Builders and refurbishers of wafer inspection tools need a cassette elevator that they can order from a catalogue and drop into a tool's deck. It holds one open cassette of 200 mm wafers and brings each slot to a transfer blade of fixed height.

The unit hangs through an opening in the deck. It locates in two 5 mm dowel holes, 182 mm apart, and bolts to M5 threads on the same two lines, 31 mm nearer the transfer arm and 57 mm beyond. Seen from the arm, the cassette's centre lies 199 mm beyond the dowel line and 16 mm right of its middle, turned 6° clockwise from above. The host supplies a two-phase stepper drive (24 V, 2 A), 5 V for sensors and a safety relay. Its hood can carry small fittings.

Clean air flows down over the wafers. The host must know that a cassette is seated the right way round, and must stop if a wafer slides out.

The maker is a small precision machine shop with two assemblers and no budget for moulds or dies.

| Need | Target |
|---|---|
| Volume | 120 a year |
| Works cost | at most $2,500 |
| Payload, speed | 3 kg, 25 mm/s |
| Slots | 25 at 6.35 mm |
| Travel | at least 170 mm |
| Height steps | 0.05 mm or finer |
| Depth below deck | at most 440 mm |
| Cassette seat above deck, lowered | at most 75 mm |
| Rubbing or greased drive parts | all below deck |
| Sag, empty to full | at most 0.4 mm |
| Levelling, cassette on | ±4 mrad about either axis |
| Cassette sizes | open side 206 ±5 mm, feet 178 ±5 mm |
| Power lost | full cassette stays up |
| Finger caught against the frame | at most 150 N |
| Mass | at most 12 kg |

---

**Getting round the deck**

Twenty-five slots span 24 × 6.35 = 152.4 mm. I take a stroke of 190 mm, which leaves room for mapping and handing over. Everything that rubs must stay below the deck while the cassette stays above it, so the guide hangs under the mounting flange and a riser carries the load out past the flange's edge and up. The price is overhang: the cassette's centre ends up 219 mm in front of the guide blocks.

The frame is a milled 6061 spine, 390 × 110 mm with a 12 mm web, under a 7 mm flange. One size 15 profile rail carries two short blocks, 60 mm apart. The drive will push 6 mm in front of the blocks' face, so the payload loads each block with 29.4 × 213/60 = 104 N, which is little. A jam is the real case.

**Lifting, and staying up**

I estimate the moving parts at 4.3 kg, so the screw lifts 7.3 kg, or 72 N. A ball screw of 5 mm lead at 90% would give back 72 × 5 × 0.9/6283 = 0.05 N m when the power fails. That is more than I expect from the motor's detent, so it would need a brake. The cost aim decides against that. I use a rolled stainless lead screw, 12.7 mm with 5.08 mm lead, in a spring-loaded acetal nut. At its freest, 60% efficient with its gearing included, it gives back about 0.02 N m, against some 0.06 from detent and nut drag together.

Worn and dry, I assume 37%. Lifting then takes 72 × 5.08/(6283 × 0.37) = 0.16 N m, plus 0.03 of drag and about 0.05 to speed up: 0.24 N m. At 25 mm/s the screw turns at 295 rpm. I want a factor of two there, so I choose a NEMA 23 stepper with 0.5 N m at that speed and 0.9 at rest. Rated thrust is 6283 × 0.37 × 0.47/5.08 = 215 N, and peak thrust 398 N. A full step of 1.8° lifts 0.0254 mm, so one slot is exactly 250 steps.

A motor under the screw would fit only if I gave up the stroke's reserve. The thrust bearings' locknut ends 310 mm below the deck. The ends of screw and motor shaft in a coupling (40 mm), the motor (54 mm) and its damper (36 mm) bring that to 440 mm, which leaves nothing of the limit for a mount or cover. A belt to a motor alongside would need a tensioner and would shed dust. So the motor lies across the spine and drives through two stock steel mitre gears, module 1.5 with 20 teeth, in a closed, greased housing. The depth comes to 401 mm.

A stepper rings after each move, and wafers rattle. A brass slug in silicone oil, on the motor's rear shaft, damps it.

**When the table jams**

With a fresh screw, a stall gives 6283 × 0.6 × 0.87/5.08, or about 645 N. The worst place to meet it is the table's far edge, 370 mm from the spine's back. Six M5 screws in the web alone, 6 mm from the edge that they tip about, would each see 645 × 370/(6 × 6) = 6.6 kN. A countersunk stainless M5 bears about 5.1. I therefore mill two ribs, 18 mm high, along the spine and move two screws into them, 24 mm from that edge. They take 645 × 370 × 24/(2 × 24² + 4 × 6²) = 4.4 kN each. The same jam puts 645 × (370 − 41)/60 = 3.5 kN on each guide block, to be checked against the chosen maker's static rating.

The riser is an 18 mm plate with a solid arm, 60 mm deep, because a sideways push on the cassette twists it. The column has windows to save weight. The shroud is 1.5 mm sheet, screwed to the column at five places and to the riser's head at three, so it braces both as well as covering them.

**A table that can be levelled**

A full-depth milled box under the table would block the air and weigh more. Its extra floor and walls come to about 0.55 kg, against 0.14 kg for a single arm. So the platform housing is only 95 mm deep, and an outrigger reaches back under the cassette. A 6 mm plate rests on three M12 × 1 ball-footed bushes, two in front and one on the outrigger. The front two lie outside the wafers and can be turned with a cassette in place. Two ball-headed pins return the plate to its place after service.

Six slotted acetal locators fit the cassette. A reversed cassette lands on top of four of them, and its crossbar stays off the seat switch. A receiver in the plate looks up at a lamp in the host's hood, along a line 2 mm ahead of the wafers.

**The closing gap**

Lowered, the platform stops 5 mm above the flange. A finger-safe gap of 25 mm would put the seat 85 mm above the deck, and 75 is the limit. I keep the small gap and lay a pressure-sensing strip in a rebate along the flange's edge. It stands 1 mm proud, and 2 mm clear of the platform at the bumper. If the drive is cut within 15 ms, I expect the lift to stop 1.3 mm after the touch: at 75 N/mm for a finger, about 100 N.

**Making it**

At 120 a year, without moulds or dies, the structural pieces are milled from 6061. The gear cover, bearing retainer, slotted disc and limit flag are laser-cut, the shroud is bent from sheet, and the damper is turned. Pockets get corner radii that ordinary cutters leave. The seat of the screw's top block is cut with the rail's seat, so that screw and rail run parallel. Motor, gears, screw and nut, rail, bearings, sensors and safety strip are bought.

A ten-core flat cable serves the platform. It is clamped at mid-spine, hangs in a rolling loop and is clamped again in the shroud. The limit sensors' cables stay on the frame. A four-slot disc on the screw lets the host check its step count every 1.27 mm of lift.

Assembly runs upward. Rail and blocks go on first, then the gear housing with the screw already in its bearings. The carriage and riser come down over the screw, and top block and flange follow. Next come motor, gear cover, damper and limit sensors, then shroud, riser head, housing and table. Shims set the gears, and backlash is checked before the cover closes. Gears and blocks are greased each half year. Taking the blocks off means removing the flange, which I accept.

**Check against the brief**

- Payload and speed: met by calculation, 0.24 N m needed of 0.5.
- Slots and travel: met, 190 mm.
- Height steps: met, 0.0254 mm.
- Depth below deck: met, 401 mm.
- Seat height: met, 65 mm.
- Drive parts below deck: met; rail, screw and gears all end under the flange.
- Sag: to be tested. I estimate 0.16 mm with perfect joints, and real ones will add to it.
- Levelling: met. The front pair gives 1/178 = 5.6 mrad down and 11 up, and 16 across. A large tilt about both axes at once also needs the rear bush, set before the cassette goes on. The rear lock screw lies under the wafers, so it is slackened beforehand and tightened once the cassette is off.
- Cassette sizes: met, ±6 mm.
- Deck and cassette position: met. The dowels stand 182 mm apart, with bolts 31 mm before and 57 mm beyond their line. The cassette's centre lies 199 mm beyond it and 16 mm to the right, turned 6° clockwise.
- Host's supplies: met. The motor takes 24 V and 2 A, the sensors run on 5 V, and the strip goes to the safety relay.
- Clean air: two windows of 46 × 54 mm let it down through the table; the flow over the wafers is to be tested in the host.
- Seating and slide-out signals: provided; the beam is to be tested in the host.
- Power lost: to be tested, with a calculated margin of three.
- Finger force: to be tested, about 100 N expected. The strip guards only the flange. The host's deck must be cut back 25 mm clear of the platform's overhang, or lie under an interlocked hood.
- Mass: met; my first estimate was 8.4 kg, and the pieces as drawn add up to about 9.4.
- Works cost: not costed. Before release, the bought pieces must be quoted and the shop's hours priced, against the $2,500. The brakeless screw, stock gears, single rail and absence of moulds serve it.
- Volume: not shown yet. The pieces suit the shop's methods, with drill jigs but no moulds or dies, but the machining and assembly hours for 120 a year have still to be set against its machines and assemblers.

design.py (build123d, millimetres) builds the pieces and their assembly, and ends with product, the parts list, where each made piece names the folder of its shop programs. Its other words: bodies: what moves as one, the first standing still; joins: how the copies of a body hold; joints: a tree, each at 0 in the pose drawn; stops: copies that meet at the end of a range; couples: gears, screws, belts and cables; cables: drawn only; order: each copy with the way it comes from, and how far; show: about six seconds of the product at work; stands: false if it is held, hung or bolted down; mounted: what a wall, door or bench holds; part_of: the larger machine; in_place: wound, tied or threaded where it sits; carries: the load of its use; yearly: how many are made in a year; spec: the ratings, loads, sizes and flows of such a product; drives: what moves each axis; tools: tool points with their payload; unit: two parts of one bought reducer or screw; tolerances: datums, sizes and fits that matter, by piece. Part 1 of 3:

FILE: design.py
"""Wafer cassette elevator: a stepper turns a lead screw through mitre gears, and the screw lifts a shrouded platform.

Sizes are given with the unit upright, as it works: Z up the spine from the flange's underside, Y from the spine's
back toward the shroud, X across the spine and away from the damper."""
from dataclasses import dataclass
from functools import cache
from math import acos, cos, pi, radians, sin, sqrt, tan

from build123d import *

X, Y, Z = Vector(1, 0, 0), Vector(0, 1, 0), Vector(0, 0, 1)
UP_FROM = (Align.CENTER, Align.CENTER, Align.MIN)

# ---------------------------------------------------------------- screws and holes
PITCH = {2.5: 0.45, 3: 0.5, 4: 0.7, 5: 0.8, 8: 1, 12: 1}  # M8 and M12 are fine threads
CLEAR = {2.5: 2.9, 3: 3.4, 4: 4.5, 5: 5.5}
CAP_HEAD = {2.5: (4.5, 2), 3: (5.5, 2.5), 4: (7, 3), 5: (8.5, 4)}  # ISO 4762: head, key
BUTTON_HEAD = {2.5: (4.7, 1.4, 1.5), 3: (5.7, 1.65, 2), 4: (7.6, 2.2, 2.5)}  # ISO 7380: head, height, key
FLAT_HEAD = {2.5: (5.6, 1.5), 3: (6.72, 2), 4: (8.96, 2.5), 5: (11.2, 3)}  # ISO 10642: head, key
WASHER_T, LOCK_WASHER_T, SLIM_WASHER_T, TOOTHED_WASHER_T = 0.5, 0.9, 1.2, 0.4
SUNK = 0.2  # countersunk heads lie this far under the face
LEAD_IN = 0.5
EDGE = 0.3
DRILL_POINT = 140


@dataclass
class Holes:
    """Like holes in one piece: where they enter, the way in, their diameter and depth."""
    name: str
    at: list
    way: Vector
    d: float
    depth: float
    kind: str = "drilled"  # or tapped, reamed, slotted
    blind: float = 0  # how much further the drill goes in a blind hole
    mouth: float = 0  # diameter of a 90 degree countersink
    counterbore: tuple = (0, 0)  # diameter, depth
    slide: Vector = None  # of a slot, from the centre of one end to that of the other

    @property
    def core(self):
        if self.kind == "reamed":
            return round(self.d - 0.2, 1)
        return self.d - PITCH[self.d] if self.kind == "tapped" else self.d

    @property
    def point(self):
        return self.core / 2 / tan(radians(DRILL_POINT / 2))

    def seats(self, place=Location(), proud=0):
        """Where the screws or pins of these holes bear, with z pointing out."""
        down = self.counterbore[1] + (SUNK if self.mouth and self.kind == "drilled" else 0) - proud
        return [place * Plane(Vector(p) + self.way * down, z_dir=-self.way).location for p in self.at]

    def exits(self, place, other=Location()):
        """Where the holes come out, in the coordinates of the piece that lies behind them."""
        return [(other.inverse() * place * Pos(Vector(p) + self.way * self.depth)).position for p in self.at]

    def threads(self):
        return [thread(False, self.d, Vector(p) + self.way * self.counterbore[1], Vector(p) + self.way * self.depth) for p in self.at]


def clearance(name, at, way, screw, depth, **more):
    return Holes(name, at, way, CLEAR[screw], depth, **more)


def countersunk(name, at, way, screw, depth):
    return Holes(name, at, way, CLEAR[screw], depth, mouth=FLAT_HEAD[screw][0] + 2 * SUNK)


def tapped(name, at, way, screw, depth, blind=3, **more):
    """blind: pitches of drilled hole under the thread; 0 for a hole that goes through."""
    return Holes(name, at, way, screw, depth, "tapped", blind * PITCH[screw], **more)


def reamed(name, at, way, d, depth, blind=0):
    return Holes(name, at, way, d, depth, "reamed", blind, mouth=d + 0.6)


def locating(name, pins, way, d, depth, blind=0):
    """A reamed hole for the first of two pins, and for the second a slot that points at it."""
    first, second = map(Vector, pins)
    return [reamed(name, [first], way, d + PIN_FIT, depth, blind),
            Holes(name, [second], way, d + PIN_FIT, depth, "slotted", blind, slide=(second - first).normalized() * PIN_SLIDE)]


def thread(male, d, start, end):
    return {"male": male, "d": d, "pitch": PITCH[d], "from": list(start), "to": list(end)}


# ---------------------------------------------------------------- frame
STROKE, OVERTRAVEL = 190, 2
SPINE_L, SPINE_W = 390, 110
SPINE_T = 12
RIB_W, RIB_H, RIB_L, RIB_SCREW_Y = 10, 18, 296, 24  # a rib along each edge of the spine's front makes it a channel
RIB_X, RIB_TOP = (SPINE_W - RIB_W) / 2, SPINE_T + RIB_H
FLANGE_X, FLANGE_Y, FLANGE_T, FLANGE_R = (-106, 134), (-9, 146), 7, 10
HOST_X, HOST_DOWEL_Y, HOST_BOLT_Y, HOST_SPARE_Y = 91, 55, (24, 112), 123
HOST_DOWEL_D, HOST_DOWEL_L, HOST_DOWEL_OUT = 5, 14, 8
# A safety edge lies in a rebate along the flange's far edge, where the platform comes down over it
STRIP_L, STRIP_W, STRIP_T, STRIP_REBATE, STRIP_PLAY, STRIP_LEAD_X, STRIP_LEAD_HOLE, STRIP_CLIP_Y = 220, 18, 3, 2, 0.5, 25, 5, 94
END_X, END_T = (-55, 43), 11
END_DEPTH, END_R = 72, 10
PIN_D, PIN_L, PIN_SLIDE, PIN_FIT = 4, 10, 1, 0.02  # reamers this much under and over size give the press and the slip fit
TIE_MOUNTS = [(39, -55.5, -90), (-40, -55.5, -90), (18, -312, 0), (18, -337.5, 180), (-40, -376, -118)]  # x, z, turn
TIE_W, TIE_T, TIE_PAD, TIE_NECK, TIE_L, TIE_BAR = 14, 4, 6, 9, 15.5, 2.5
ANCHOR_SCREW_X, ANCHOR_SCREW_Z = (8, 33), -171
SPARE_SCREWS, SPARE_PROUD = [(-35, -247), (-9, -272)], 13

# Profile rail size 15 with two short blocks, on a seat with a shoulder
RAIL_X, RAIL_TOP, RAIL_L, RAIL_W, RAIL_H, RAIL_PITCH, RAIL_SCREWS = -25, -1, 310, 15, 12.5, 60, 5
RAIL_SEAT_DEPTH, RAIL_SEAT_W, RAIL_SEAT_L, RAIL_SEAT_R = 1, 17.5, 318, 6.5
BLOCK_W, BLOCK_L, BLOCK_BODY, BLOCK_H, BLOCK_GAP, BLOCK_HOLES, BLOCK_PITCH = 34, 40.1, 23.1, 24, 4.5, 26, 60
NIPPLE_FLATS, NIPPLE_L, NIPPLE_THREAD_L, NIPPLE_DROP = 6, 5.7, 3, 5.5  # M4 grease nipple, and how far it lies under a block's top
STOP_FLATS, STOP_HEAD, STOP_STUD, STOP_Y, BUMPER_D, BUMPER_L = 8, 7, 4.5, 40, 8, 3

# ---------------------------------------------------------------- motor and damper
AXIS_Y, MOTOR_Z, MOTOR_FACE_X = 41, -340, -31
MOTOR_W, MOTOR_HOLES, MOTOR_PILOT, MOTOR_PILOT_L, SHAFT_D = 56.4, 47.14, 38.1, 1.6, 6.35  # NEMA 23
MOTOR_L, MOTOR_CAP, MOTOR_EAR, MOTOR_RELIEF, MOTOR_RELIEF_R = 54, 13, 5, 10, 4
SHAFT_FRONT, SHAFT_REAR, SHAFT_FLAT, SHAFT_SHOULDER = 24, 10, 0.5, 3
ROTOR_D, ROTOR_TEETH, AIR_GAP, STATOR_POLES, POLE_W, YOKE_D = 30, 50, 0.15, 8, 5, 47
FLAT_TURN = 27
DAMPER_D, DAMPER_L, DAMPER_HUB_D, DAMPER_HUB_L, DAMPER_GAP, DAMPER_EDGE = 52, 28, 24, 7, 1.5, 0.5
DAMPER_BORE, DAMPER_FLOOR, DAMPER_SHAFT_DEPTH, DAMPER_FILM = 47, 4.5, 9, 0.2
LID_SEAT_D, LID_SEAT_L, LID_L, LID_PRESS, LID_PLAY = 49, 2.5, 6.5, 0.08, 0.1
ORING_BORE, ORING_CORD, ORING_ROOT, ORING_GROOVE, ORING_LAND, ORING_LEAD_IN = 44, 1.5, 44.6, 2, 1, 0.8
AXLE_D, AXLE_PLAY, AXLE_GAP = 6, 0.04, 0.5  # the lid's axle, on which the slug turns
SLEEVE_BEARING_D, SLEEVE_BEARING_L, THRUST_FACE_D, THRUST_FACE_T, THRUST_FACE_PROUD = 8, 6, 12, 1, 0.1  # flanged plain bearing
FILL_R, FILL_TURN, FILL_SEAL_T = 19, 32, 0.5

# ---------------------------------------------------------------- gearing, screw and bearings
SCREW_X, SCREW_D, SCREW_ROOT, SCREW_LEAD, SCREW_STARTS = 10, 12.7, 9.9, 5.08, 2
GEAR_MODULE, GEAR_TEETH, GEAR_FACE, GEAR_BACKLASH, PRESSURE_ANGLE = 1.5, 20, 6, 0.08, 20
GEAR_BACK, GEAR_HUB_D, GEAR_WEB, GEAR_SCREW_AT, SHIM_T, SHIM_D, SHIM_BORE = 28, 24, 12.5, 23, 1, 12, 6.4
JOURNAL_D, BEARING_D, BEARING_W, INNER_RING_D, ABUTMENT_D = 8, 22, 7, 12.5, 18.5  # 708 and 608
LOCKNUT_D, LOCKNUT_FLATS, LOCKNUT_L = 16, 14, 6.5
CLIP_GROOVE, CLIP_D, CLIP_T = 6, 12, 0.7  # DIN 6799
COLLAR_D, COLLAR_L, COLLAR_BORE = 12, 10, 8.1
DISC_D, DISC_T, DISC_ROOT_D, DISC_SLOTS, DISC_BEAM_R = 32, 2, 23, 4, 14
NUT_D, NUT_L, NUT_FLANGE_D, NUT_FLANGE_T, NUT_PCD = 19, 30, 34, 5, 26.5
# Heights above the point where the two axes cross
SCREW_END, THRUST_SEAT, THREAD_L, TOP_JOURNAL_L = 14, 37, 254, 10
THRUST_TOP = THRUST_SEAT + 2 * BEARING_W
THREAD_START = THRUST_TOP + COLLAR_L + DISC_T
THREAD_END = THREAD_START + THREAD_L
CLAMP_GAP = 0.5  # the retainer bears on the outer rings, not on the housing

HOUSING_X, HOUSING_HALF = (MOTOR_FACE_X - SCREW_X, 23), AXIS_Y - SPINE_T
HOUSING_TOP, HOUSING_NOTCH = THRUST_TOP - CLAMP_GAP, (-17, 28)
FOOT_W, FOOT_T, FOOT_R = 11, 8, 4
GEAR_ROOM_X, GEAR_ROOM_HALF, GEAR_ROOM_NECK, GEAR_ROOM_TOP, GEAR_ROOM_FLOOR, GEAR_ROOM_R = (-33, 18), 19, -14, 34, -20, 8.5
PILOT_BORE, PILOT_DEPTH, PINION_WAY = MOTOR_PILOT + 0.05, 2.5, 34
RETAINER_X, RETAINER_Y, RETAINER_T, RETAINER_R = (-16.5, 16.5), (-16.5, 25), 5, 3
COVER_T, COVER_INSET, COVER_TOP, COVER_R, MESH_AT = 3, 1, 42, 3, 11
PINION_SPACER_L = SCREW_X - MOTOR_FACE_X - GEAR_BACK - SHIM_T - SHAFT_SHOULDER
TOP_BLOCK_W, TOP_BLOCK_T, TOP_FOOT_L, TOP_SEAT_L, TOP_SEAT_PLAY = 32, 12, 12, 33, 0.1
TOP_BLOCK_H = HOUSING_HALF + RAIL_SEAT_DEPTH  # it stands in a seat that is cut with the rail's

# ---------------------------------------------------------------- carriage, riser and shroud
CARRIAGE_Z, CARRIAGE_L, CARRIAGE_T, LIP_W, LIP_H = -251, 98, 10, 2.5, 3
BRACKET_T, BRACKET_BORE, BRACKET_FLOAT_D = 12, 19.6, 3.6  # the nut finds its own centre in these holes
BRACKET_EAR_T, BRACKET_EAR_H, BRACKET_EAR, BRACKET_R = 12, 28, (11, 77), 5.5
BRACKET_PIN_Y, BRACKET_SCREW_PITCH = (28, 70), 16  # each pin stands between two screws
RISER_T, RISER_GROOVE, RISER_PLAY = 18, 1.5, 0.1
RISER_W, ARM_W, ARM_Z, RISER_R, RISER_RIM, WINDOW_R = 60, 60, -236, 10, 13, 8
RISER_WINDOW_START, RISER_WINDOW_L, RISER_WINDOW_PITCH, RISER_WINDOWS = 45, 48, 60, 3
SHROUD_X, SHROUD_BACK, SHROUD_W, SHROUD_L, SHROUD_R = 14, 148.5, 234, 278, 18
SHROUD_DEPTH, SHROUD_T, SHROUD_GAP, SHROUD_SEAM, NOTCH_W, NOTCH_L, NOTCH_R = 64, 1.5, 0.5, 0.2, 22, 70, 4
HEAD_T, HEAD_PLAY, HEAD_WINDOWS, HEAD_WINDOW_W = 10, 0.5, [(-22, 0), (20, 74)], 36

# ---------------------------------------------------------------- platform
PLATFORM_X, PLATFORM_Y, PLATFORM_Z, PLATFORM_TURN = -30, 139.5, 12, -6
PLATFORM_L, PLATFORM_DEPTH, PLATFORM_H, PLATFORM_R, PLATFORM_NOSE_R, PLATFORM_EDGE_R = 300, 95, 53, 12, 22, 2
PLATFORM_WALL, PLATFORM_FLOOR, PLATFORM_POCKET_R = 5, 5, 8.5
PLATE_T, PLATE_GAP, PLATE_FLOAT, PLATE_R, PLATE_INSIDE_R = 6, 1, 2, 8, 5.5
TABLE_W, TABLE_DEPTH, TABLE_NOTCH_PLAY = 220, 224, 4
TABLE_WINDOW_W, TABLE_WINDOW_PITCH, TABLE_WINDOW_Y, TABLE_WINDOW_R = 46, 86, (152, 206), 12
CASSETTE_X = PLATFORM_L / 2 - PLATFORM_WALL - PLATE_GAP - TABLE_W / 2
# 200 mm cassette, H-bar end down and open toward the spine: between the walls of its open side, over the feet of its closed side,
# and the crossbar, which lies under the wafers' centre
CASSETTE_MOUTH, CASSETTE_FEET, CASSETTE_BAR, CASSETTE_Y, CASSETTE_PLAY = 206, 178, 6.35, 119, 0.2
WAFER_D, SLOT_PITCH, PAYLOAD_KG = 200, 6.35, 3
LOCATOR_L, LOCATOR_W, LOCATOR_H, LOCATOR_SLOPE, LOCATOR_PITCH, LOCATOR_SPREAD = 26, 20, 8, 3, 14, 75
LOCATOR_SCREW_Y, LOCATOR_SLIDE = 11, 6.5  # set to the cassette in use: crossbars to 12.7, open sides of 200 to 212, feet of 172 to 184
# The table stands on two posts and an outrigger, with its own weight and the cassette's well inside the three
LEVEL_SPREAD, LEVEL_FRONT_Y, LEVEL_REAR_Y = 93, 17, 195
LEVEL_POINTS = [(CASSETTE_X - LEVEL_SPREAD, LEVEL_FRONT_Y), (CASSETTE_X + LEVEL_SPREAD, LEVEL_FRONT_Y), (CASSETTE_X, LEVEL_REAR_Y)]
POST_RIM, POST_R, TABLE_PIN_INSET = 9, 6, 13
# Ball-headed locating pin: its shank, collar and neck; the ball, its centre above the collar's seat
BALL_SHANK_L, BALL_COLLAR, BALL_NECK_D, BALL_D, BALL_AT, BALL_FLAT = 6, (5.5, 1), 3.5, 6, PLATE_FLOAT + PLATE_T / 2, 2
OUTRIGGER_W, OUTRIGGER_H, OUTRIGGER_START, OUTRIGGER_SCREW_Y, PAD_W = 18, 20, 57, (65, 86), 26
BUSH_THREAD, BUSH_L, BUSH_BORE, BUSH_RECESS, BUSH_SLOT, BUSH_START = 12, 11, 5, (8, 5.7), (2.5, 1.5), 0.7
# DIN 6319 D dished washer for M6: bore, outside, height, mouth of its 120 degree cone, radius of the ball that it takes
DISH_BORE, DISH_D, DISH_H, DISH_MOUTH, DISH_BALL_R, DISH_SLOPE, DISH_RECESS = 7.1, 12, 2.8, 11, 9, 30, (13, 5)
BARREL_D, BARREL_L, PLUNGER_D, PLUNGER_OUT = 8, 22, 3.5, 1.5
SWITCH_AT = (CASSETTE_X - 24, CASSETTE_Y)  # beside its locators, where only a seated crossbar presses it
SLIDE_OUT_AT = (CASSETTE_X, CASSETTE_Y - WAFER_D / 2 - 2)  # the beam from the host's hood passes 2 ahead of all the wafers
SWITCH_WAY_W, SWITCH_WAY_DEPTH = 8, 6
BOARD_AT, BOARD_SIZE, BOARD_T, BOARD_R, SPACER_L = (-117, 33), (50, 54), 1.6, 4, 10
BOARD_SCREWS = [(-138, 20), (-135, 54), (-97, 52), (-108, 9.5)]  # the last stands clear of the wall
EARTH_SCREWS, EARTH_TAB_T = [(-135, 36.5), (-135, 46)], 0.8
VENTS, VENT_D = [(-88, 51), (-91, 61)], (4, 2.5)
SOCKETS = {"ribbon": (18.5, -1), "switch": (-13, -21.5), "slide-out": (-2, -21.5), "earth": (-6, 22)}
LABEL_AT, LABEL_SIZE, LABEL_T = (102, 34), (44, 22), 0.15  # it warns of the gap that closes between platform and flange

# ---------------------------------------------------------------- sensors and flat cable
SENSOR_X, SENSOR_W, SENSOR_T, SENSOR_H, SENSOR_SLOT, SENSOR_THROAT = (-9.5, 2.5), 24, 6, 13.4, 6, -4.5
SENSOR_TAB, SENSOR_HOLE_X, SENSOR_PITCH, SENSOR_LEAD_X = 3, -2.5, 18, -7
BEAM_X, FLAG_T, FLAG_L, FLAG_X, FLAG_R = -48, 2, 20, (-51, -34), 1.5
STAND_L, STAND_W, STAND_EAR, STAND_PITCH, STAND_SLIDE = 60, 7.5, 4, 48, 3
CLIP_Z, CLIP_X, CLIP_REACH, CLIP_W, CLIP_WALL = (-210, -168, -126), -49, 6, 7, 1
SENSOR_CABLE_D = 3.5
RIBBON_X, RIBBON_CORES, RIBBON_PITCH, RIBBON_T = 43.5, 10, 1.27, 0.9  # 28 AWG flat cable
CLAMP_L, CLAMP_W, CLAMP_T, CLAMP_PITCH, CLAMP_GROOVE = 27, 10, 4, 19, (13.2, 0.7)  # the groove squeezes the cable
ANCHOR_X, ANCHOR_Z, ANCHOR_STEP_X, ANCHOR_LOW, ANCHOR_HIGH, ANCHOR_PLAY, FIXED_CLAMP_Z = (2, 57), (-186, -164), 29, 8, 30, 0.5, -180
MOVING_CLAMP_Z = -254
SLEEVE_D, BRAID_D, CORE_D, CORE_PITCH, MARKER_L = 6.5, 4.2, 1.3, 2, 9
PLUG_SIZE = {"edge": (6, 5, 12), "sensor": (7, 5, 10), "drive": (13, 7, 14), "ribbon": (20, 8, 11)}
# IDC box header 2.54 and XH header 2.5: outside, contacts, their pitch, length of the socket
HEADERS = {"ribbon": ((20.3, 8.9, 9.1), (5, 2), 2.54, 12), "sensor": ((9.9, 5.8, 7), (3, 1), 2.5, 7.7)}
HEADER_WALL, HEADER_FLOOR, HEADER_KEY, SOCKET_PLAY, CONTACT_W, CONTACT_L, CONTACT_GRIP = 1, 2, 4, 0.2, 0.64, 4, 0.04
TIE_LOOP, TIE_BAND, TIE_HEAD = (15.5, 8.5), (1, 3), (4, 6, 7)

# ---------------------------------------------------------------- where the pieces stand, upright
END_PLATE = Pos(0, 0, -SPINE_L)
RAIL = Pos(RAIL_X, SPINE_T - RAIL_SEAT_DEPTH, RAIL_TOP - RAIL_L / 2)
CARRIAGE = Pos(RAIL_X, RAIL.position.Y + BLOCK_H, CARRIAGE_Z)
BLOCKS = [CARRIAGE * Rot(0, turn, 0) * Pos(0, 0, BLOCK_PITCH / 2) for turn in (0, 180)]  # their nipples point away from each other
APEX = Pos(SCREW_X, AXIS_Y, MOTOR_Z)
SCREW = APEX * Rot(0, 0, 90)
MOTOR = Plane((MOTOR_FACE_X, AXIS_Y, MOTOR_Z), x_dir=Z, z_dir=-X).location
ROTOR = MOTOR * Rot(0, 0, -FLAT_TURN)
PINION = ROTOR * Pos(0, 0, HOUSING_X[0])
DAMPER = ROTOR * Pos(0, 0, MOTOR_L + DAMPER_GAP)
LID = DAMPER * Pos(0, 0, DAMPER_HUB_L + DAMPER_L - LID_L) * Rot(0, 0, -FILL_TURN)
RETAINER = APEX * Pos(0, 0, THRUST_TOP)
COVER = APEX * Pos(0, HOUSING_HALF, 0)
TOP_BLOCK = APEX * Pos(0, 0, THREAD_END + BEARING_W / 2)
NUT = Pos(SCREW_X, AXIS_Y, CARRIAGE_Z - BRACKET_T / 2)
RISER = Pos(RAIL_X, CARRIAGE.position.Y + CARRIAGE_T - RISER_GROOVE, ARM_Z)
SHROUD = Pos(SHROUD_X, SHROUD_BACK + SHROUD_DEPTH / 2, PLATFORM_Z - SHROUD_GAP)
HEAD = Pos(SHROUD_X, SHROUD.position.Y + HEAD_PLAY / 2, PLATFORM_Z)
PLATFORM = Pos(PLATFORM_X, PLATFORM_Y, PLATFORM_Z) * Rot(0, 0, PLATFORM_TURN)
PLATE = PLATFORM * Pos(0, 0, PLATFORM_H - PLATE_T)
BOARD = PLATFORM * Pos(*BOARD_AT, PLATFORM_FLOOR + SPACER_L)
POST_TOP = PLATFORM_H - PLATE_T - PLATE_FLOAT
PAD_TOP = POST_TOP - OUTRIGGER_H
OUTRIGGER = PLATFORM * Pos(*LEVEL_POINTS[2], POST_TOP)
DISHES = [PLATFORM * Pos(x, y, POST_TOP - DISH_RECESS[1]) for x, y in LEVEL_POINTS]
DISH_APEX = DISH_H - DISH_MOUTH / 2 * tan(radians(DISH_SLOPE))
BUSHES = [place * Pos(0, 0, DISH_APEX + DISH_BALL_R / cos(radians(DISH_SLOPE)) - DISH_BALL_R) for place in DISHES]  # 1 under the table's top
# Two locators stand inside the walls of the open side, two outside the feet, and two at the crossbar.
# A cassette that is turned round lands on top of the first four, and its crossbar stays off the switch.
NEST = PLATE * Pos(CASSETTE_X, CASSETTE_Y, PLATE_T)
LOCATORS = [*[NEST * Pos(side * (CASSETTE_MOUTH / 2 - CASSETTE_PLAY), -LOCATOR_SPREAD, 0) * Rot(0, 0, side * 90) for side in (1, -1)],
            *[NEST * Pos(side * (CASSETTE_FEET / 2 + CASSETTE_PLAY), LOCATOR_SPREAD, 0) * Rot(0, 0, -side * 90) for side in (1, -1)],
            *[NEST * Rot(0, 0, turn) * Pos(0, CASSETTE_BAR / 2 + CASSETTE_PLAY, 0) for turn in (0, 180)]]
FLAG = Pos(0, CARRIAGE.position.Y + CARRIAGE_T, CARRIAGE_Z)
STAND_H = FLAG.position.Y + FLAG_T / 2 - SENSOR_H / 2 - RIB_TOP
BEAM_Z = (CARRIAGE_Z + FLAG_L / 2 + STROKE, CARRIAGE_Z - FLAG_L / 2)
LIMIT_SENSORS = [Plane((BEAM_X, RIB_TOP + STAND_H, z), x_dir=X, z_dir=Y).location for z in BEAM_Z]
STANDS = [Plane((BEAM_X + SENSOR_HOLE_X, RIB_TOP, z), x_dir=Z, z_dir=Y).location for z in BEAM_Z]
STEP_SENSOR = RETAINER * Pos(0, DISC_BEAM_R, RETAINER_T) * Rot(0, 0, -90)
CABLE_CLIPS = [Plane((CLIP_X, RIB_TOP, z), x_dir=-X, z_dir=Y).location for z in CLIP_Z]
HARNESS_CLIP = END_PLATE * Pos(-22, 62, 0) * Rot(0, 0, -90)
STRIP = Pos(sum(FLANGE_X) / 2, FLANGE_Y[1] - STRIP_W / 2, FLANGE_T - STRIP_REBATE)
STRIP_CLIP = Pos(STRIP_LEAD_X + CLIP_REACH, STRIP_CLIP_Y, 0) * Rot(0, 180, 0)
CLIPS = [*CABLE_CLIPS, HARNESS_CLIP, STRIP_CLIP]
ANCHOR = Pos(0, SPINE_T, ANCHOR_SCREW_Z)
CLAMPS = [Plane((RIBBON_X, y, z), x_dir=X, z_dir=Y).location
          for y, z in ((SPINE_T + ANCHOR_HIGH, FIXED_CLAMP_Z), (SHROUD_BACK + SHROUD_T, MOVING_CLAMP_Z))]
MOUNTS = [Plane((x, 0, z), x_dir=X, z_dir=-Y).location * Rot(0, 0, turn) for x, z, turn in TIE_MOUNTS]
STOPS = [Pos(RAIL_X, STOP_Y, 0) * Rot(180, 0, 0), Pos(RAIL_X, STOP_Y, MOTOR_Z + HOUSING_NOTCH[1])]
BRACKET_FACE = RAIL_X + RISER_T / 2 - SCREW_X  # the nut bracket lies against the side of the riser's arm
RISER_FRONT = SHROUD_BACK + SHROUD_DEPTH - SHROUD_T - RISER.position.Y
RISER_TOP = PLATFORM_Z - HEAD_T + RISER_GROOVE - ARM_Z

LIE_HEIGHT = PLATFORM_R - (PLATFORM * Pos(PLATFORM_R - PLATFORM_L / 2, PLATFORM_R, 0)).position.X
LYING = Pos(0, 0, LIE_HEIGHT) * Rot(0, -90, 0)


# ---------------------------------------------------------------- hole patterns, each in its piece's coordinates
def behind(holes, places, other=Location()):
    return [p for place in places for p in holes.exits(place, other)]


def within(place, other):
    return (other.inverse() * place).position


def four(a, b):
    return [(i * a / 2, j * b / 2) for i in (1, -1) for j in (1, -1)]


def row(count, pitch):
    return [(k - (count - 1) / 2) * pitch for k in range(count)]


RAIL_HOLES = clearance("rail screws", [(0, RAIL_H, z) for z in row(RAIL_SCREWS, RAIL_PITCH)], -Y, 4, RAIL_H, counterbore=(7.5, 5.3))
BLOCK_THREADS = tapped("carriage screws", [(x, 0, 0) for x in row(2, BLOCK_HOLES)], -Y, 4, 6)
BLOCK_NIPPLE = tapped("grease nipple", [(0, -NIPPLE_DROP, BLOCK_L / 2)], -Z, 4, NIPPLE_THREAD_L + 1.5)
MOTOR_EARS = Holes("motor screws", [(x, y, MOTOR_EAR) for x, y in four(MOTOR_HOLES, MOTOR_HOLES)], -Z, 5, MOTOR_EAR)
GEAR_THREAD = tapped("set screw", [(GEAR_HUB_D / 2, 0, GEAR_SCREW_AT)], -X, 4, GEAR_HUB_D / 2 - 2, blind=0)
NUT_SCREWS = Holes("nut screws", [(NUT_PCD / 2 * sin(radians(a)), NUT_PCD / 2 * cos(radians(a)), BRACKET_T) for a in (0, 120, 240)], -Z, BRACKET_FLOAT_D, BRACKET_T)
NUT_THREADS = tapped("nut screws", NUT_SCREWS.exits(NUT, NUT), -Z, 3, NUT_FLANGE_T, blind=0)
BRACKET_PINS = [Vector(BRACKET_FACE, y, BRACKET_EAR_H / 2) for y in BRACKET_PIN_Y]
BRACKET_SCREWS = clearance("riser screws", [p + (BRACKET_EAR_T, 0, z) for p in BRACKET_PINS for z in row(2, BRACKET_SCREW_PITCH)], -X, 4, BRACKET_EAR_T)
BRACKET_HOLES = [BRACKET_SCREWS, *locating("riser pins", BRACKET_PINS, X, PIN_D, PIN_L / 2 + 1, blind=1.5)]
SENSOR_HOLES = clearance("sensor screws", [(SENSOR_HOLE_X, y, SENSOR_TAB) for y in row(2, SENSOR_PITCH)], -Z, 3, SENSOR_TAB)
MOUNT_HOLE = countersunk("mount screw", [(0, 0, TIE_T)], -Z, 4, TIE_T)
CLIP_HOLE = clearance("clip screw", [(0, 0, 2 * CLIP_WALL)], -Z, 3, 2 * CLIP_WALL)
CLAMP_HOLES = clearance("clamp screws", [(x, 0, CLAMP_T) for x in row(2, CLAMP_PITCH)], -Z, 3, CLAMP_T)
LOCATOR_HOLES = clearance("locator screws", [(x, LOCATOR_SCREW_Y, LOCATOR_H) for x in row(2, LOCATOR_PITCH)], -Z, 3, LOCATOR_H,
                          kind="slotted", slide=Y * LOCATOR_SLIDE, counterbore=(7.5, 3.7))
STAND_SCREWS = clearance("bracket screws", [(x, 0, STAND_EAR) for x in row(2, STAND_PITCH)], -Z, 3, STAND_EAR, kind="slotted", slide=X * STAND_SLIDE)
STAND_THREADS = tapped("sensor screws", SENSOR_HOLES.exits(LIMIT_SENSORS[0], STANDS[0]), -Z, 3, 6.5)
FLAG_HOLES = clearance("flag screws", [(FLAG_X[1] - 4.5, FLAG_T, z) for z in row(2, FLAG_L / 2)], -Y, 3, FLAG_T)
COVER_HOLES = clearance("cover screws", [(x, COVER_T, z) for x, z in ((-24, 22.5), (-24, -23.5), (17, -23.5), (17, 37))], -Y, 3, COVER_T)
COVER_NIPPLE = tapped("grease nipple", [(-MESH_AT, COVER_T, MESH_AT)], -Y, 4, COVER_T, blind=0)
DAMPER_THREAD = tapped("hub screw", [(DAMPER_HUB_D / 2, 0, DAMPER_HUB_L / 2)], -X, 2.5, DAMPER_HUB_D / 2 - 2, blind=0)
FILL_HOLE = tapped("fill screw", [(FILL_R, 0, LID_L)], -Z, 3, LID_L, blind=0)

FLANGE_SCREWS = countersunk("spine screws", [(x, SPINE_T / 2, FLANGE_T) for x in (-45, -12, 12, 45)]
                            + [(x, RIB_SCREW_Y, FLANGE_T) for x in row(2, 2 * RIB_X)], -Z, 5, FLANGE_T)
FLANGE_PINS = [(x, SPINE_T / 2, 0) for x in row(2, 70)]
HOST_DOWELS = reamed("host dowels", [(x, HOST_DOWEL_Y, 0) for x in row(2, 2 * HOST_X)], Z, HOST_DOWEL_D - PIN_FIT, FLANGE_T)
FLANGE_HOLES = [
    FLANGE_SCREWS, HOST_DOWELS, *locating("spine pins", FLANGE_PINS, Z, PIN_D, FLANGE_T),
    clearance("host bolts", [(x, y, 0) for x in row(2, 2 * HOST_X) for y in HOST_BOLT_Y] + [(-HOST_X, HOST_SPARE_Y, 0)], Z, 5, FLANGE_T),
    Holes("lead of the safety edge", [(STRIP_LEAD_X, STRIP.position.Y, 0)], Z, STRIP_LEAD_HOLE, STRIP.position.Z, mouth=STRIP_LEAD_HOLE + 4 * LEAD_IN),
    tapped("stop bolt and clip", [STOPS[0].position, STRIP_CLIP.position], Z, 3, FLANGE_T, blind=0)]

END_SCREWS = countersunk("spine screws", [(x, SPINE_T / 2, -END_T) for x in row(2, 60)], Z, 5, END_T)
END_HOLES = [END_SCREWS, tapped("harness clip", CLIP_HOLE.exits(HARNESS_CLIP, END_PLATE), -Z, 3, 6)]

RETAINER_SCREWS = countersunk("housing screws", [(x, y, RETAINER_T) for x, y in four(23, 21)], -Z, 3, RETAINER_T)
RETAINER_HOLES = [RETAINER_SCREWS, tapped("step sensor", SENSOR_HOLES.exits(STEP_SENSOR, RETAINER), -Z, 3, RETAINER_T, blind=0)]

FOOT_SIDE, FOOT_END = HOUSING_X[1] + FOOT_W / 2, -HOUSING_HALF - FOOT_W / 2
HOUSING_SCREWS = clearance("spine screws", [(x, -HOUSING_HALF, z) for x, z in ((FOOT_SIDE, 42), (FOOT_SIDE, -20), (-28, FOOT_END), (8, FOOT_END))], Y, 4, FOOT_T)
HOUSING_PINS = [(FOOT_SIDE, -HOUSING_HALF, 28), (-10, -HOUSING_HALF, FOOT_END)]
HOUSING_HOLES = [
    HOUSING_SCREWS, *locating("spine pins", HOUSING_PINS, Y, PIN_D, FOOT_T),
    tapped("motor screws", MOTOR_EARS.exits(MOTOR, APEX), X, 4, 8.5),
    tapped("cover screws", COVER_HOLES.exits(COVER, APEX), -Y, 3, 6),
    tapped("retainer screws", [p - Z * CLAMP_GAP for p in RETAINER_SCREWS.exits(RETAINER, APEX)], -Z, 3, 6),
    tapped("stop bolt", [within(STOPS[1], APEX)], -Z, 3, 5.5, blind=2)]

TOP_BLOCK_SCREWS = clearance("spine screws", [(x, -TOP_BLOCK_H, (TOP_BLOCK_T + TOP_FOOT_L) / 2) for x in row(2, 22)], Y, 4, FOOT_T)

ANCHOR_HOLES = [
    tapped("spine screws", [(ANCHOR_SCREW_X[0], 0, 0)], Y, 4, ANCHOR_LOW, blind=0),
    tapped("spine screws", [(ANCHOR_SCREW_X[1], 0, 0)], Y, 4, 9),
    tapped("clamp screws", CLAMP_HOLES.exits(CLAMPS[0], ANCHOR), -Y, 3, 7)]
ANCHOR_SCREWS = clearance("anchor screws", [(x, SPINE_T, ANCHOR_SCREW_Z) for x in ANCHOR_SCREW_X], -Y, 4, SPINE_T)
SPARE_THREADS = tapped("spare screws", [(x, SPINE_T, z) for x, z in SPARE_SCREWS], -Y, 2.5, SPINE_T, blind=0)
SPINE_PINS = reamed("housing pins", [APEX.position + p for p in HOUSING_PINS], -Y, PIN_D - PIN_FIT, PIN_L / 2, blind=1.5)
SPINE_END_PINS = reamed("flange pins", FLANGE_PINS, -Z, PIN_D - PIN_FIT, PIN_L / 2, blind=1.5)
SPINE_HOLES = [
    tapped("rail screws", RAIL_HOLES.exits(RAIL), -Y, 4, 7.9, blind=1.7),
    tapped("housing screws", [APEX.position + p for p in HOUSING_SCREWS.at], -Y, 4, 7.5),
    tapped("top block screws", [TOP_BLOCK.position + p for p in TOP_BLOCK_SCREWS.at], -Y, 4, 7.2),
    tapped("tie mounts", [(x, SPINE_T, z) for x, z, _ in TIE_MOUNTS], -Y, 4, SPINE_T, blind=0),
    tapped("sensor brackets and clips", behind(STAND_SCREWS, STANDS) + behind(CLIP_HOLE, CABLE_CLIPS), -Y, 3, 6),
    ANCHOR_SCREWS, SPARE_THREADS, SPINE_PINS, SPINE_END_PINS,
    tapped("flange screws", FLANGE_SCREWS.exits(Location()), -Z, 5, 14.5),
    tapped("end plate screws", END_SCREWS.exits(END_PLATE), Z, 5, 10.5)]

CARRIAGE_SCREWS = clearance("block screws", [within(block * Pos(p), CARRIAGE) for block in BLOCKS for p in BLOCK_THREADS.at], Y, 4, CARRIAGE_T)
ARM_SCREWS = countersunk("riser screws", [(0, 0, ARM_Z - CARRIAGE_Z + z) for z in row(4, 15)], Y, 5, CARRIAGE_T - RISER_GROOVE)
CARRIAGE_HOLES = [
    CARRIAGE_SCREWS, ARM_SCREWS,
    tapped("flag screws", FLAG_HOLES.exits(FLAG, CARRIAGE), -Y, 3, 6)]

# The shroud is screwed across the head and all down the riser, and braces both
SHROUD_ON_HEAD = [(x, -HEAD_T / 2) for x in row(3, 88)]
SHROUD_ON_RISER = [(RAIL_X - SHROUD_X, z) for z in (-45, -105, -165, -225, -260)]
SHROUD_SCREWS = clearance("shroud screws", [(x, SHROUD_DEPTH / 2, z) for x, z in SHROUD_ON_HEAD + SHROUD_ON_RISER], -Y, 4, SHROUD_T)
SHROUD_BOLTS = clearance("clamp bolts", [p - Y * SHROUD_T for p in CLAMP_HOLES.exits(CLAMPS[1], SHROUD)], Y, 3, SHROUD_T)

HEAD_SCREWS = countersunk("riser screws", [(RAIL_X - SHROUD_X, y, 0) for y in row(4, 14)], -Z, 5, HEAD_T - RISER_GROOVE)
HEAD_THREADS = tapped("platform screws", [(x, y, 0) for x in (-69, 20) for y in row(2, 40)], -Z, 5, HEAD_T, blind=0)
HEAD_PINS = reamed("platform pins", [(x, 0, 0) for x in row(2, 172)], -Z, PIN_D - PIN_FIT, PIN_L / 2, blind=1.5)
HEAD_HOLES = [HEAD_SCREWS, HEAD_THREADS, HEAD_PINS, tapped("shroud screws", SHROUD_SCREWS.exits(SHROUD, HEAD)[:len(SHROUD_ON_HEAD)], -Y, 4, 7.6)]

RISER_PINS = reamed("bracket pins", [within(NUT * Pos(p), RISER) for p in BRACKET_PINS], -X, PIN_D - PIN_FIT, PIN_L / 2, blind=1.5)
RISER_HOLES = [
    RISER_PINS, tapped("nut bracket", BRACKET_SCREWS.exits(NUT, RISER), -X, 4, 8.5),
    tapped("carriage screws", ARM_SCREWS.exits(CARRIAGE, RISER), Y, 5, 13),
    tapped("head screws", HEAD_SCREWS.exits(HEAD, RISER), -Z, 5, 13),
    tapped("shroud screws", SHROUD_SCREWS.exits(SHROUD, RISER)[len(SHROUD_ON_HEAD):], -Y, 4, 7.6)]

PLATFORM_SCREWS = clearance("head screws", [within(HEAD * Pos(p), PLATFORM) for p in HEAD_THREADS.at], Z, 5, PLATFORM_FLOOR)
SPACER_SCREWS = countersunk("board spacers", [(x, y, 0) for x, y in BOARD_SCREWS], Z, 2.5, PLATFORM_FLOOR)
EARTH_STUDS = countersunk("earth tab", [(x, y, 0) for x, y in EARTH_SCREWS], Z, 2.5, PLATFORM_FLOOR)
OUTRIGGER_SCREWS = clearance("housing screws", [(0, y - LEVEL_REAR_Y, 0) for y in OUTRIGGER_SCREW_Y], -Z, 5, OUTRIGGER_H, counterbore=(10, 5.5))
OUTRIGGER_HOLES = [OUTRIGGER_SCREWS, tapped("lock screw", [(0, 0, 0)], -Z, 4, DISH_RECESS[1] + 9, counterbore=DISH_RECESS)]
TABLE_PINS = reamed("table pins", [(CASSETTE_X + x, LEVEL_FRONT_Y, POST_TOP) for x in row(2, 2 * (LEVEL_SPREAD - TABLE_PIN_INSET))], -Z, PIN_D - PIN_FIT,
                    BALL_SHANK_L + 0.5, blind=1.5)
PLATFORM_HOLES = [
    PLATFORM_SCREWS, SPACER_SCREWS, EARTH_STUDS,
    *locating("head pins", [within(HEAD * Pos(p), PLATFORM) for p in HEAD_PINS.at], Z, PIN_D, PLATFORM_FLOOR),
    *[Holes("vent", [(x, y, 0)], Z, d, PLATFORM_FLOOR) for (x, y), d in zip(VENTS, VENT_D)],
    TABLE_PINS, tapped("outrigger screws", OUTRIGGER_SCREWS.exits(OUTRIGGER, PLATFORM), -Z, 5, 12),
    tapped("lock screws", [(x, y, POST_TOP) for x, y in LEVEL_POINTS[:2]], -Z, 4, DISH_RECESS[1] + 9, counterbore=DISH_RECESS)]
RIBBON_WAY_AT, RIBBON_WAY = within(Pos(RIBBON_X, SHROUD.position.Y, PLATFORM_Z), PLATFORM), (14, 26)

BARREL_THREADS = tapped("switch and slide-out sensor", [(*p, PLATE_T) for p in (SWITCH_AT, SLIDE_OUT_AT)], -Z, BARREL_D, PLATE_T, blind=0)
PLATE_HOLES = [
    BARREL_THREADS,
    tapped("levelling bushes", [(x, y, PLATE_T) for x, y in LEVEL_POINTS], -Z, BUSH_THREAD, PLATE_T, blind=0),
    tapped("locator screws", behind(LOCATOR_HOLES, LOCATORS, PLATE), -Z, 3, PLATE_T, blind=0),
    *locating("table pins", [(x, y, 0) for x, y, _ in TABLE_PINS.at], Z, BALL_D, PLATE_T)]
BOARD_HOLES = Holes("spacers", [(x - BOARD_AT[0], y - BOARD_AT[1], BOARD_T) for x, y in BOARD_SCREWS], -Z, 2.7, BOARD_T)


# ---------------------------------------------------------------- features that many pieces share
def turned(profile):
    """A solid of revolution about z from its (radius, z) corners."""
    with BuildPart() as part:
        with BuildSketch(Plane.XZ):
            Polygon(*profile, align=None)
        revolve(axis=Axis.Z)
    return part.part


def drill(*groups):
    """Cuts groups of holes from the piece being built."""
    for g in groups:
        if g.slide:
            for width, depth in [(g.d, g.depth), g.counterbore][:2 if g.counterbore[0] else 1]:
                with BuildSketch(*[Plane(p, x_dir=g.slide, z_dir=g.way) for p in g.at]) as slots:
                    SlotCenterToCenter(g.slide.length, width)
                extrude(slots.sketch, amount=depth, dir=g.way, mode=Mode.SUBTRACT)
            continue
        r, (bore_d, bore_depth) = g.d / 2, g.counterbore
        mouth = [(g.mouth / 2, 0), (r, r - g.mouth / 2)] if g.mouth else [(bore_d / 2, 0), (bore_d / 2, -bore_depth), (r, -bore_depth)] if bore_d else [(r, 0)]
        bottom = -g.depth - g.blind
        end = [(g.core / 2, -g.depth), (g.core / 2, bottom), (0, bottom - g.point)] if g.blind else [(0, -g.depth)]
        tool = turned([(0, 0), *mouth, (r, -g.depth), *end])
        with Locations(*[Plane(p, z_dir=-g.way).location for p in g.at]):
            add(tool, mode=Mode.SUBTRACT)


def span(xs, ys, radius=0, mode=Mode.ADD):
    """A rectangle between two x and two y, in the sketch being drawn."""
    with Locations((sum(xs) / 2, sum(ys) / 2)):
        size = abs(xs[1] - xs[0]), abs(ys[1] - ys[0])
        return RectangleRounded(*size, radius, mode=mode) if radius else Rectangle(*size, mode=mode)


def about(size, middle=0):
    return middle - size / 2, middle + size / 2


def corner(sketch, x, y):
    return sketch.vertices().sort_by_distance((x, y, 0))[0]


def at_y(y):
    """The plane of x and z at that y."""
    return Plane.XZ.offset(-y)


def bore_profile(d, start, end):
    """A bore along z, with a lead-in at its start."""
    step = LEAD_IN if end > start else -LEAD_IN
    return [(0, start), (d / 2 + LEAD_IN, start), (d / 2, start + step), (d / 2, end), (0, end)]


# ---------------------------------------------------------------- made pieces: frame
def make_spine():
    with BuildPart() as part:
        with BuildSketch(at_y(0)):
            span(about(SPINE_W), (-SPINE_L, 0))
        extrude(amount=SPINE_T, dir=Y)
        with BuildSketch(at_y(SPINE_T)):
            for x in row(2, 2 * RIB_X):
                span(about(RIB_W, x), (-RIB_L, 0))
        extrude(amount=RIB_H, dir=Y)
        with BuildSketch(at_y(SPINE_T)):  # seat and shoulder for a size 15 rail, and the seat that keeps the top block in line with it
            span((RAIL_X - RAIL_W / 2, RAIL_X - RAIL_W / 2 + RAIL_SEAT_W), (-RAIL_SEAT_L, RAIL_SEAT_W), RAIL_SEAT_R)
            span(about(TOP_BLOCK_W + TOP_SEAT_PLAY, SCREW_X), about(2 * TOP_SEAT_L), RAIL_SEAT_R)
            with Locations((SCREW_X, 0)):  # lead-in
                Trapezoid(TOP_BLOCK_W + 4 * LEAD_IN, 4 * LEAD_IN, 60, rotation=180, align=(Align.CENTER, Align.MIN))
        extrude(amount=RAIL_SEAT_DEPTH, dir=-Y, mode=Mode.SUBTRACT)
        drill(*SPINE_HOLES)
    return part.part


def make_flange():
    with BuildPart() as part:
        with BuildSketch():
            span(FLANGE_X, FLANGE_Y, FLANGE_R)
        extrude(amount=FLANGE_T)
        with BuildSketch(Plane.XY.offset(FLANGE_T)):  # rebate for the safety edge
            span(FLANGE_X, (FLANGE_Y[1] - STRIP_W - STRIP_PLAY, FLANGE_Y[1]))
        extrude(amount=-STRIP_REBATE, mode=Mode.SUBTRACT)
        drill(*FLANGE_HOLES)
    return part.part


def make_end_plate():
    with BuildPart() as part:
        with BuildSketch() as outline:
            span(END_X, (0, END_DEPTH))
            fillet(outline.vertices().group_by(Axis.Y)[-1], END_R)
        extrude(amount=-END_T)
        drill(*END_HOLES)
    return part.part

def make_gear_housing():
    (left, right), (notch_x, notch_z) = HOUSING_X, HOUSING_NOTCH
    with BuildPart() as part:
        with BuildSketch(at_y(-HOUSING_HALF)) as foot:
            span((left, right + FOOT_W), (-HOUSING_HALF - FOOT_W, HOUSING_TOP))
            fillet(foot.vertices().group_by(Axis.X)[-1] + [corner(foot, left, -HOUSING_HALF - FOOT_W)], FOOT_R)
        extrude(amount=FOOT_T, dir=Y)
        with BuildSketch(at_y(-HOUSING_HALF)):
            span(HOUSING_X, (-HOUSING_HALF, HOUSING_TOP))
        extrude(amount=2 * HOUSING_HALF, dir=Y)
        with BuildSketch(at_y(0)):  # room for the rail and its blocks
            span((left, notch_x), (notch_z, HOUSING_TOP))
        extrude(amount=HOUSING_HALF, both=True, mode=Mode.SUBTRACT)
        with BuildSketch(at_y(HOUSING_HALF)):  # room for the gears
            span(GEAR_ROOM_X, about(2 * GEAR_ROOM_HALF), GEAR_ROOM_R)
            span((GEAR_ROOM_NECK, GEAR_ROOM_X[1]), (-GEAR_ROOM_HALF, GEAR_ROOM_TOP), GEAR_ROOM_R)
        extrude(amount=HOUSING_HALF - GEAR_ROOM_FLOOR, dir=-Y, mode=Mode.SUBTRACT)
        add(turned(bore_profile(BEARING_D, HOUSING_TOP, THRUST_SEAT)), mode=Mode.SUBTRACT)  # seat of two 708 bearings
        with BuildSketch(Plane.XY.offset(THRUST_SEAT)):
            Circle(ABUTMENT_D / 2)
        extrude(amount=GEAR_BACK - THRUST_SEAT, mode=Mode.SUBTRACT)
        add(turned(bore_profile(PILOT_BORE, left, left + PILOT_DEPTH)), rotation=(0, 90, 0), mode=Mode.SUBTRACT)  # NEMA 23 pilot
        with BuildSketch(Plane.YZ.offset(left)):
            Circle(PINION_WAY / 2)
        extrude(amount=GEAR_ROOM_X[0] + GEAR_ROOM_R - left, mode=Mode.SUBTRACT)
        drill(*HOUSING_HOLES)
    return part.part


def make_retainer():
    with BuildPart() as part:
        with BuildSketch():
            span(RETAINER_X, RETAINER_Y, RETAINER_R)
            Circle(ABUTMENT_D / 2, mode=Mode.SUBTRACT)
        extrude(amount=RETAINER_T)
        drill(*RETAINER_HOLES)
    return part.part


def make_gear_cover():
    low, right = COVER_INSET - HOUSING_HALF, HOUSING_X[1] - COVER_INSET
    with BuildPart() as part:
        with BuildSketch(at_y(0)) as outline:
            span((HOUSING_X[0] + COVER_INSET, right), (low, HOUSING_NOTCH[1]))
            span((HOUSING_NOTCH[0], right), (low, COVER_TOP))
            fillet(outline.vertices(), COVER_R)
        extrude(amount=COVER_T, dir=Y)
        drill(COVER_HOLES, COVER_NIPPLE)
    return part.part


def make_top_block():
    with BuildPart() as part:
        with BuildSketch():
            Circle(TOP_BLOCK_W / 2)
            span(about(TOP_BLOCK_W), (-TOP_BLOCK_H, 0))
        extrude(amount=TOP_BLOCK_T / 2, both=True)
        with BuildSketch(Plane.XY.offset(TOP_BLOCK_T / 2)):
            span(about(TOP_BLOCK_W), (-TOP_BLOCK_H, FOOT_T - TOP_BLOCK_H))
        extrude(amount=TOP_FOOT_L)
        add(turned(bore_profile(BEARING_D, -TOP_BLOCK_T / 2, TOP_BLOCK_T / 2)), mode=Mode.SUBTRACT)  # a 608 bearing floats here
        drill(TOP_BLOCK_SCREWS)
    return part.part


def spacer(bore, length):
    with BuildPart() as part:
        with BuildSketch():
            Circle(COLLAR_D / 2)
            Circle(bore / 2, mode=Mode.SUBTRACT)
        extrude(amount=length)
        chamfer(part.edges().filter_by(GeomType.CIRCLE).group_by(SortBy.RADIUS)[-1], EDGE)
    return part.part


def make_thrust_collar():
    return spacer(COLLAR_BORE, COLLAR_L)


def make_pinion_spacer():
    """It stands on the shoulder of the motor's shaft, and with a shim holds the gear at its mounting distance against the teeth's thrust."""
    return spacer(SHIM_BORE, PINION_SPACER_L)


def make_slotted_disc():
    """The step sensor counts its slots, and a key reaches the retainer's screws through them."""
    half = pi / DISC_SLOTS / 2
    with BuildPart() as part:
        with BuildSketch():
            Circle(DISC_D / 2)
            with PolarLocations(0, DISC_SLOTS, start_angle=180 / DISC_SLOTS):
                Polygon((0, 0), (DISC_D * cos(half), -DISC_D * sin(half)), (DISC_D * cos(half), DISC_D * sin(half)), align=None, mode=Mode.SUBTRACT)
            Circle(DISC_ROOT_D / 2)
            Circle(COLLAR_BORE / 2, mode=Mode.SUBTRACT)
        extrude(amount=DISC_T)
    return part.part


def make_sensor_bracket():
    """A post for a limit sensor; the slots in its ears set the switching point."""
    with BuildPart() as part:
        Box(STAND_L, STAND_W, STAND_EAR, align=UP_FROM)
        Box(SENSOR_W + 2, STAND_W, STAND_H, align=UP_FROM)
        drill(STAND_SCREWS, STAND_THREADS)
    return part.part


def make_ribbon_anchor():
    height = [z - ANCHOR_SCREW_Z for z in ANCHOR_Z]
    with BuildPart() as part:
        with BuildSketch(at_y(0)):
            span(ANCHOR_X, height)
        extrude(amount=ANCHOR_LOW, dir=Y)
        with BuildSketch(at_y(0)):
            span((ANCHOR_STEP_X, ANCHOR_X[1]), height)
        extrude(amount=ANCHOR_HIGH, dir=Y)
        with BuildSketch(at_y(0)):  # it reaches over the spine's rib
            span((RIB_X - RIB_W / 2 - ANCHOR_PLAY, ANCHOR_X[1]), height)
        extrude(amount=RIB_H + ANCHOR_PLAY, dir=Y, mode=Mode.SUBTRACT)
        drill(*ANCHOR_HOLES)
    return part.part


def make_ribbon_clamp():
    with BuildPart() as part:
        with BuildSketch():
            RectangleRounded(CLAMP_L, CLAMP_W, 2)
        extrude(amount=CLAMP_T)
        with BuildSketch():
            Rectangle(CLAMP_GROOVE[0], CLAMP_W)
        extrude(amount=CLAMP_GROOVE[1], mode=Mode.SUBTRACT)
        drill(CLAMP_HOLES)
    return part.part


# ---------------------------------------------------------------- made pieces: damper
DAMPER_END, CUP_FLOOR = DAMPER_HUB_L + DAMPER_L, DAMPER_HUB_L + DAMPER_FLOOR
SLUG_D, SLUG_L = DAMPER_BORE - 2 * DAMPER_FILM, DAMPER_L - DAMPER_FLOOR - LID_L - 2 * DAMPER_FILM
AXLE_L = SLUG_L + 2 * DAMPER_FILM - AXLE_GAP
SLUG_BORE, SLUG_RECESS = SLEEVE_BEARING_D - PIN_FIT, (THRUST_FACE_D + 0.5, THRUST_FACE_T - THRUST_FACE_PROUD)
SLUG = DAMPER * Pos(0, 0, CUP_FLOOR + DAMPER_FILM)
DAMPER_SHAFT_HOLE = reamed("motor shaft", [(0, 0, 0)], Z, SHAFT_D, DAMPER_SHAFT_DEPTH, blind=0.6)


def make_damper_case():
    rim, hub, seat, cup, edge = DAMPER_D / 2, DAMPER_HUB_D / 2, LID_SEAT_D / 2, DAMPER_BORE / 2, DAMPER_EDGE
    ledge = DAMPER_END - LID_SEAT_L
    with BuildPart() as part:
        with BuildSketch(Plane.XZ):
            Polygon((0, 0), (hub - edge, 0), (hub, edge), (hub, DAMPER_HUB_L), (rim - edge, DAMPER_HUB_L), (rim, DAMPER_HUB_L + edge),
                    (rim, DAMPER_END - edge), (rim - edge, DAMPER_END), (seat + EDGE, DAMPER_END), (seat, DAMPER_END - EDGE),
                    (seat, ledge), (cup + EDGE, ledge), (cup, ledge - ORING_LEAD_IN), (cup, CUP_FLOOR), (0, CUP_FLOOR), align=None)
        revolve(axis=Axis.Z)
        drill(DAMPER_SHAFT_HOLE, DAMPER_THREAD)
    return part.part


def make_damper_slug():
    """The free mass: two plain bearings centre it on the lid's axle, in a film of silicone oil whose shear damps the rotor."""
    recess, depth = SLUG_RECESS
    with BuildPart() as part:
        Cylinder(SLUG_D / 2, SLUG_L, align=UP_FROM)
        chamfer(part.edges().filter_by(GeomType.CIRCLE), DAMPER_EDGE)
        with Locations(Plane.XY.offset(SLUG_L).location, Rot(180, 0, 0)):
            add(turned([(0, 0), (recess / 2, 0), (recess / 2, -depth), (SLUG_BORE / 2 + EDGE, -depth), (SLUG_BORE / 2, -depth - EDGE),
                        (SLUG_BORE / 2, -SLUG_L), (0, -SLUG_L)]), mode=Mode.SUBTRACT)
    return part.part


def make_damper_lid():
    spigot, root, seat = (DAMPER_BORE - LID_PLAY) / 2, ORING_ROOT / 2, (LID_SEAT_D + LID_PRESS) / 2
    ledge, groove_top, axle = LID_L - LID_SEAT_L, ORING_LAND + ORING_GROOVE, (AXLE_D - AXLE_PLAY) / 2
    with BuildPart() as part:
        with BuildSketch(Plane.XZ):
            Polygon((0, -AXLE_L), (axle - LEAD_IN, -AXLE_L), (axle, LEAD_IN - AXLE_L), (axle, 0),
                    (spigot - EDGE, 0), (spigot, EDGE), (spigot, ORING_LAND), (root, ORING_LAND), (root, groove_top), (spigot, groove_top),
                    (spigot, ledge), (seat - EDGE, ledge), (seat, ledge + EDGE), (seat, LID_L), (0, LID_L), align=None)
        revolve(axis=Axis.Z)
        drill(FILL_HOLE)
    return part.part


# ---------------------------------------------------------------- made pieces: lift
def make_carriage():
    edge = BLOCK_W / 2
    with BuildPart() as part:
        with BuildSketch():
            span((-edge - LIP_W, edge), (0, CARRIAGE_T))
            span((-edge - LIP_W, -edge), (-LIP_H, 0))  # reference edge for the blocks
            span(about(RISER_T + RISER_PLAY), (CARRIAGE_T - RISER_GROOVE, CARRIAGE_T), mode=Mode.SUBTRACT)
        extrude(amount=CARRIAGE_L / 2, both=True)
        drill(*CARRIAGE_HOLES)
    return part.part


def make_nut_bracket():
    """It rests on the nut's flange. Its ear is pinned and screwed to the side of the riser, and is tall enough not to be pried off it in a stall."""
    rim, ear = NUT_FLANGE_D / 2, (BRACKET_FACE, BRACKET_FACE + BRACKET_EAR_T)
    with BuildPart() as part:
        with BuildSketch() as outline:
            Circle(rim)
            span((-rim, 0), (0, rim))
            span(ear, BRACKET_EAR)
            fillet([corner(outline, -rim, BRACKET_EAR[0]), corner(outline, ear[1], rim)], BRACKET_R)
        extrude(amount=BRACKET_T)
        with BuildSketch():
            span(ear, BRACKET_EAR)
        extrude(amount=BRACKET_EAR_H)
        add(turned(bore_profile(BRACKET_BORE, 0, BRACKET_T)), mode=Mode.SUBTRACT)
        drill(NUT_SCREWS, *BRACKET_HOLES)
    return part.part


def make_riser():
    """The arm is solid, since a push on the cassette twists it; the shroud braces the column."""
    back, low = RISER_FRONT - RISER_W, -ARM_W / 2
    with BuildPart() as part:
        with BuildSketch(Plane.YZ) as outline:
            span((0, RISER_FRONT), about(ARM_W))
            span((back, RISER_FRONT), (low, RISER_TOP))
            fillet([corner(outline, back, -low), corner(outline, RISER_FRONT, low)], RISER_R)
            for k in range(RISER_WINDOWS):
                start = RISER_WINDOW_START + k * RISER_WINDOW_PITCH
                span((back + RISER_RIM, RISER_FRONT - RISER_RIM), (start, start + RISER_WINDOW_L), WINDOW_R, Mode.SUBTRACT)
        extrude(amount=RISER_T / 2, both=True)
        drill(*RISER_HOLES)
    return part.part


def make_riser_head():
    depth = SHROUD_DEPTH - 2 * SHROUD_T - HEAD_PLAY
    with BuildPart() as part:
        with BuildSketch():
            RectangleRounded(SHROUD_W - 2 * SHROUD_T - 2 * HEAD_PLAY, depth, SHROUD_R - SHROUD_T - HEAD_PLAY)
            for window in HEAD_WINDOWS:
                span(window, about(HEAD_WINDOW_W), WINDOW_R, Mode.SUBTRACT)
        extrude(amount=-HEAD_T)
        with BuildSketch(Plane.XY.offset(-HEAD_T)):  # groove for the riser
            span(about(RISER_T + RISER_PLAY, RAIL_X - SHROUD_X), about(depth))
        extrude(amount=RISER_GROOVE, mode=Mode.SUBTRACT)
        drill(*HEAD_HOLES)
    return part.part


def make_shroud():
    seam = RAIL_X - SHROUD_X
    with BuildPart() as part:
        with BuildSketch():
            RectangleRounded(SHROUD_W, SHROUD_DEPTH, SHROUD_R)
            RectangleRounded(SHROUD_W - 2 * SHROUD_T, SHROUD_DEPTH - 2 * SHROUD_T, SHROUD_R - SHROUD_T, mode=Mode.SUBTRACT)
            span(about(SHROUD_SEAM, seam), (-SHROUD_DEPTH, 0), mode=Mode.SUBTRACT)
        extrude(amount=-SHROUD_L)
        with BuildSketch(at_y(0)):  # the riser's arm enters here
            span(about(NOTCH_W, seam), about(2 * NOTCH_L, -SHROUD_L), NOTCH_R)
        extrude(amount=SHROUD_DEPTH, dir=-Y, mode=Mode.SUBTRACT)
        drill(SHROUD_SCREWS, SHROUD_BOLTS)
    return part.part


def platform_outline(inset, radius):
    with BuildSketch() as outline:
        span(about(PLATFORM_L - 2 * inset), (inset, PLATFORM_DEPTH - inset))
        ends = outline.vertices().sort_by_distance((PLATFORM_L / 2, 0, 0))
        fillet(ends[1:], radius)
        fillet(corner(outline, PLATFORM_L / 2, 0), PLATFORM_NOSE_R - inset)
    return outline.sketch
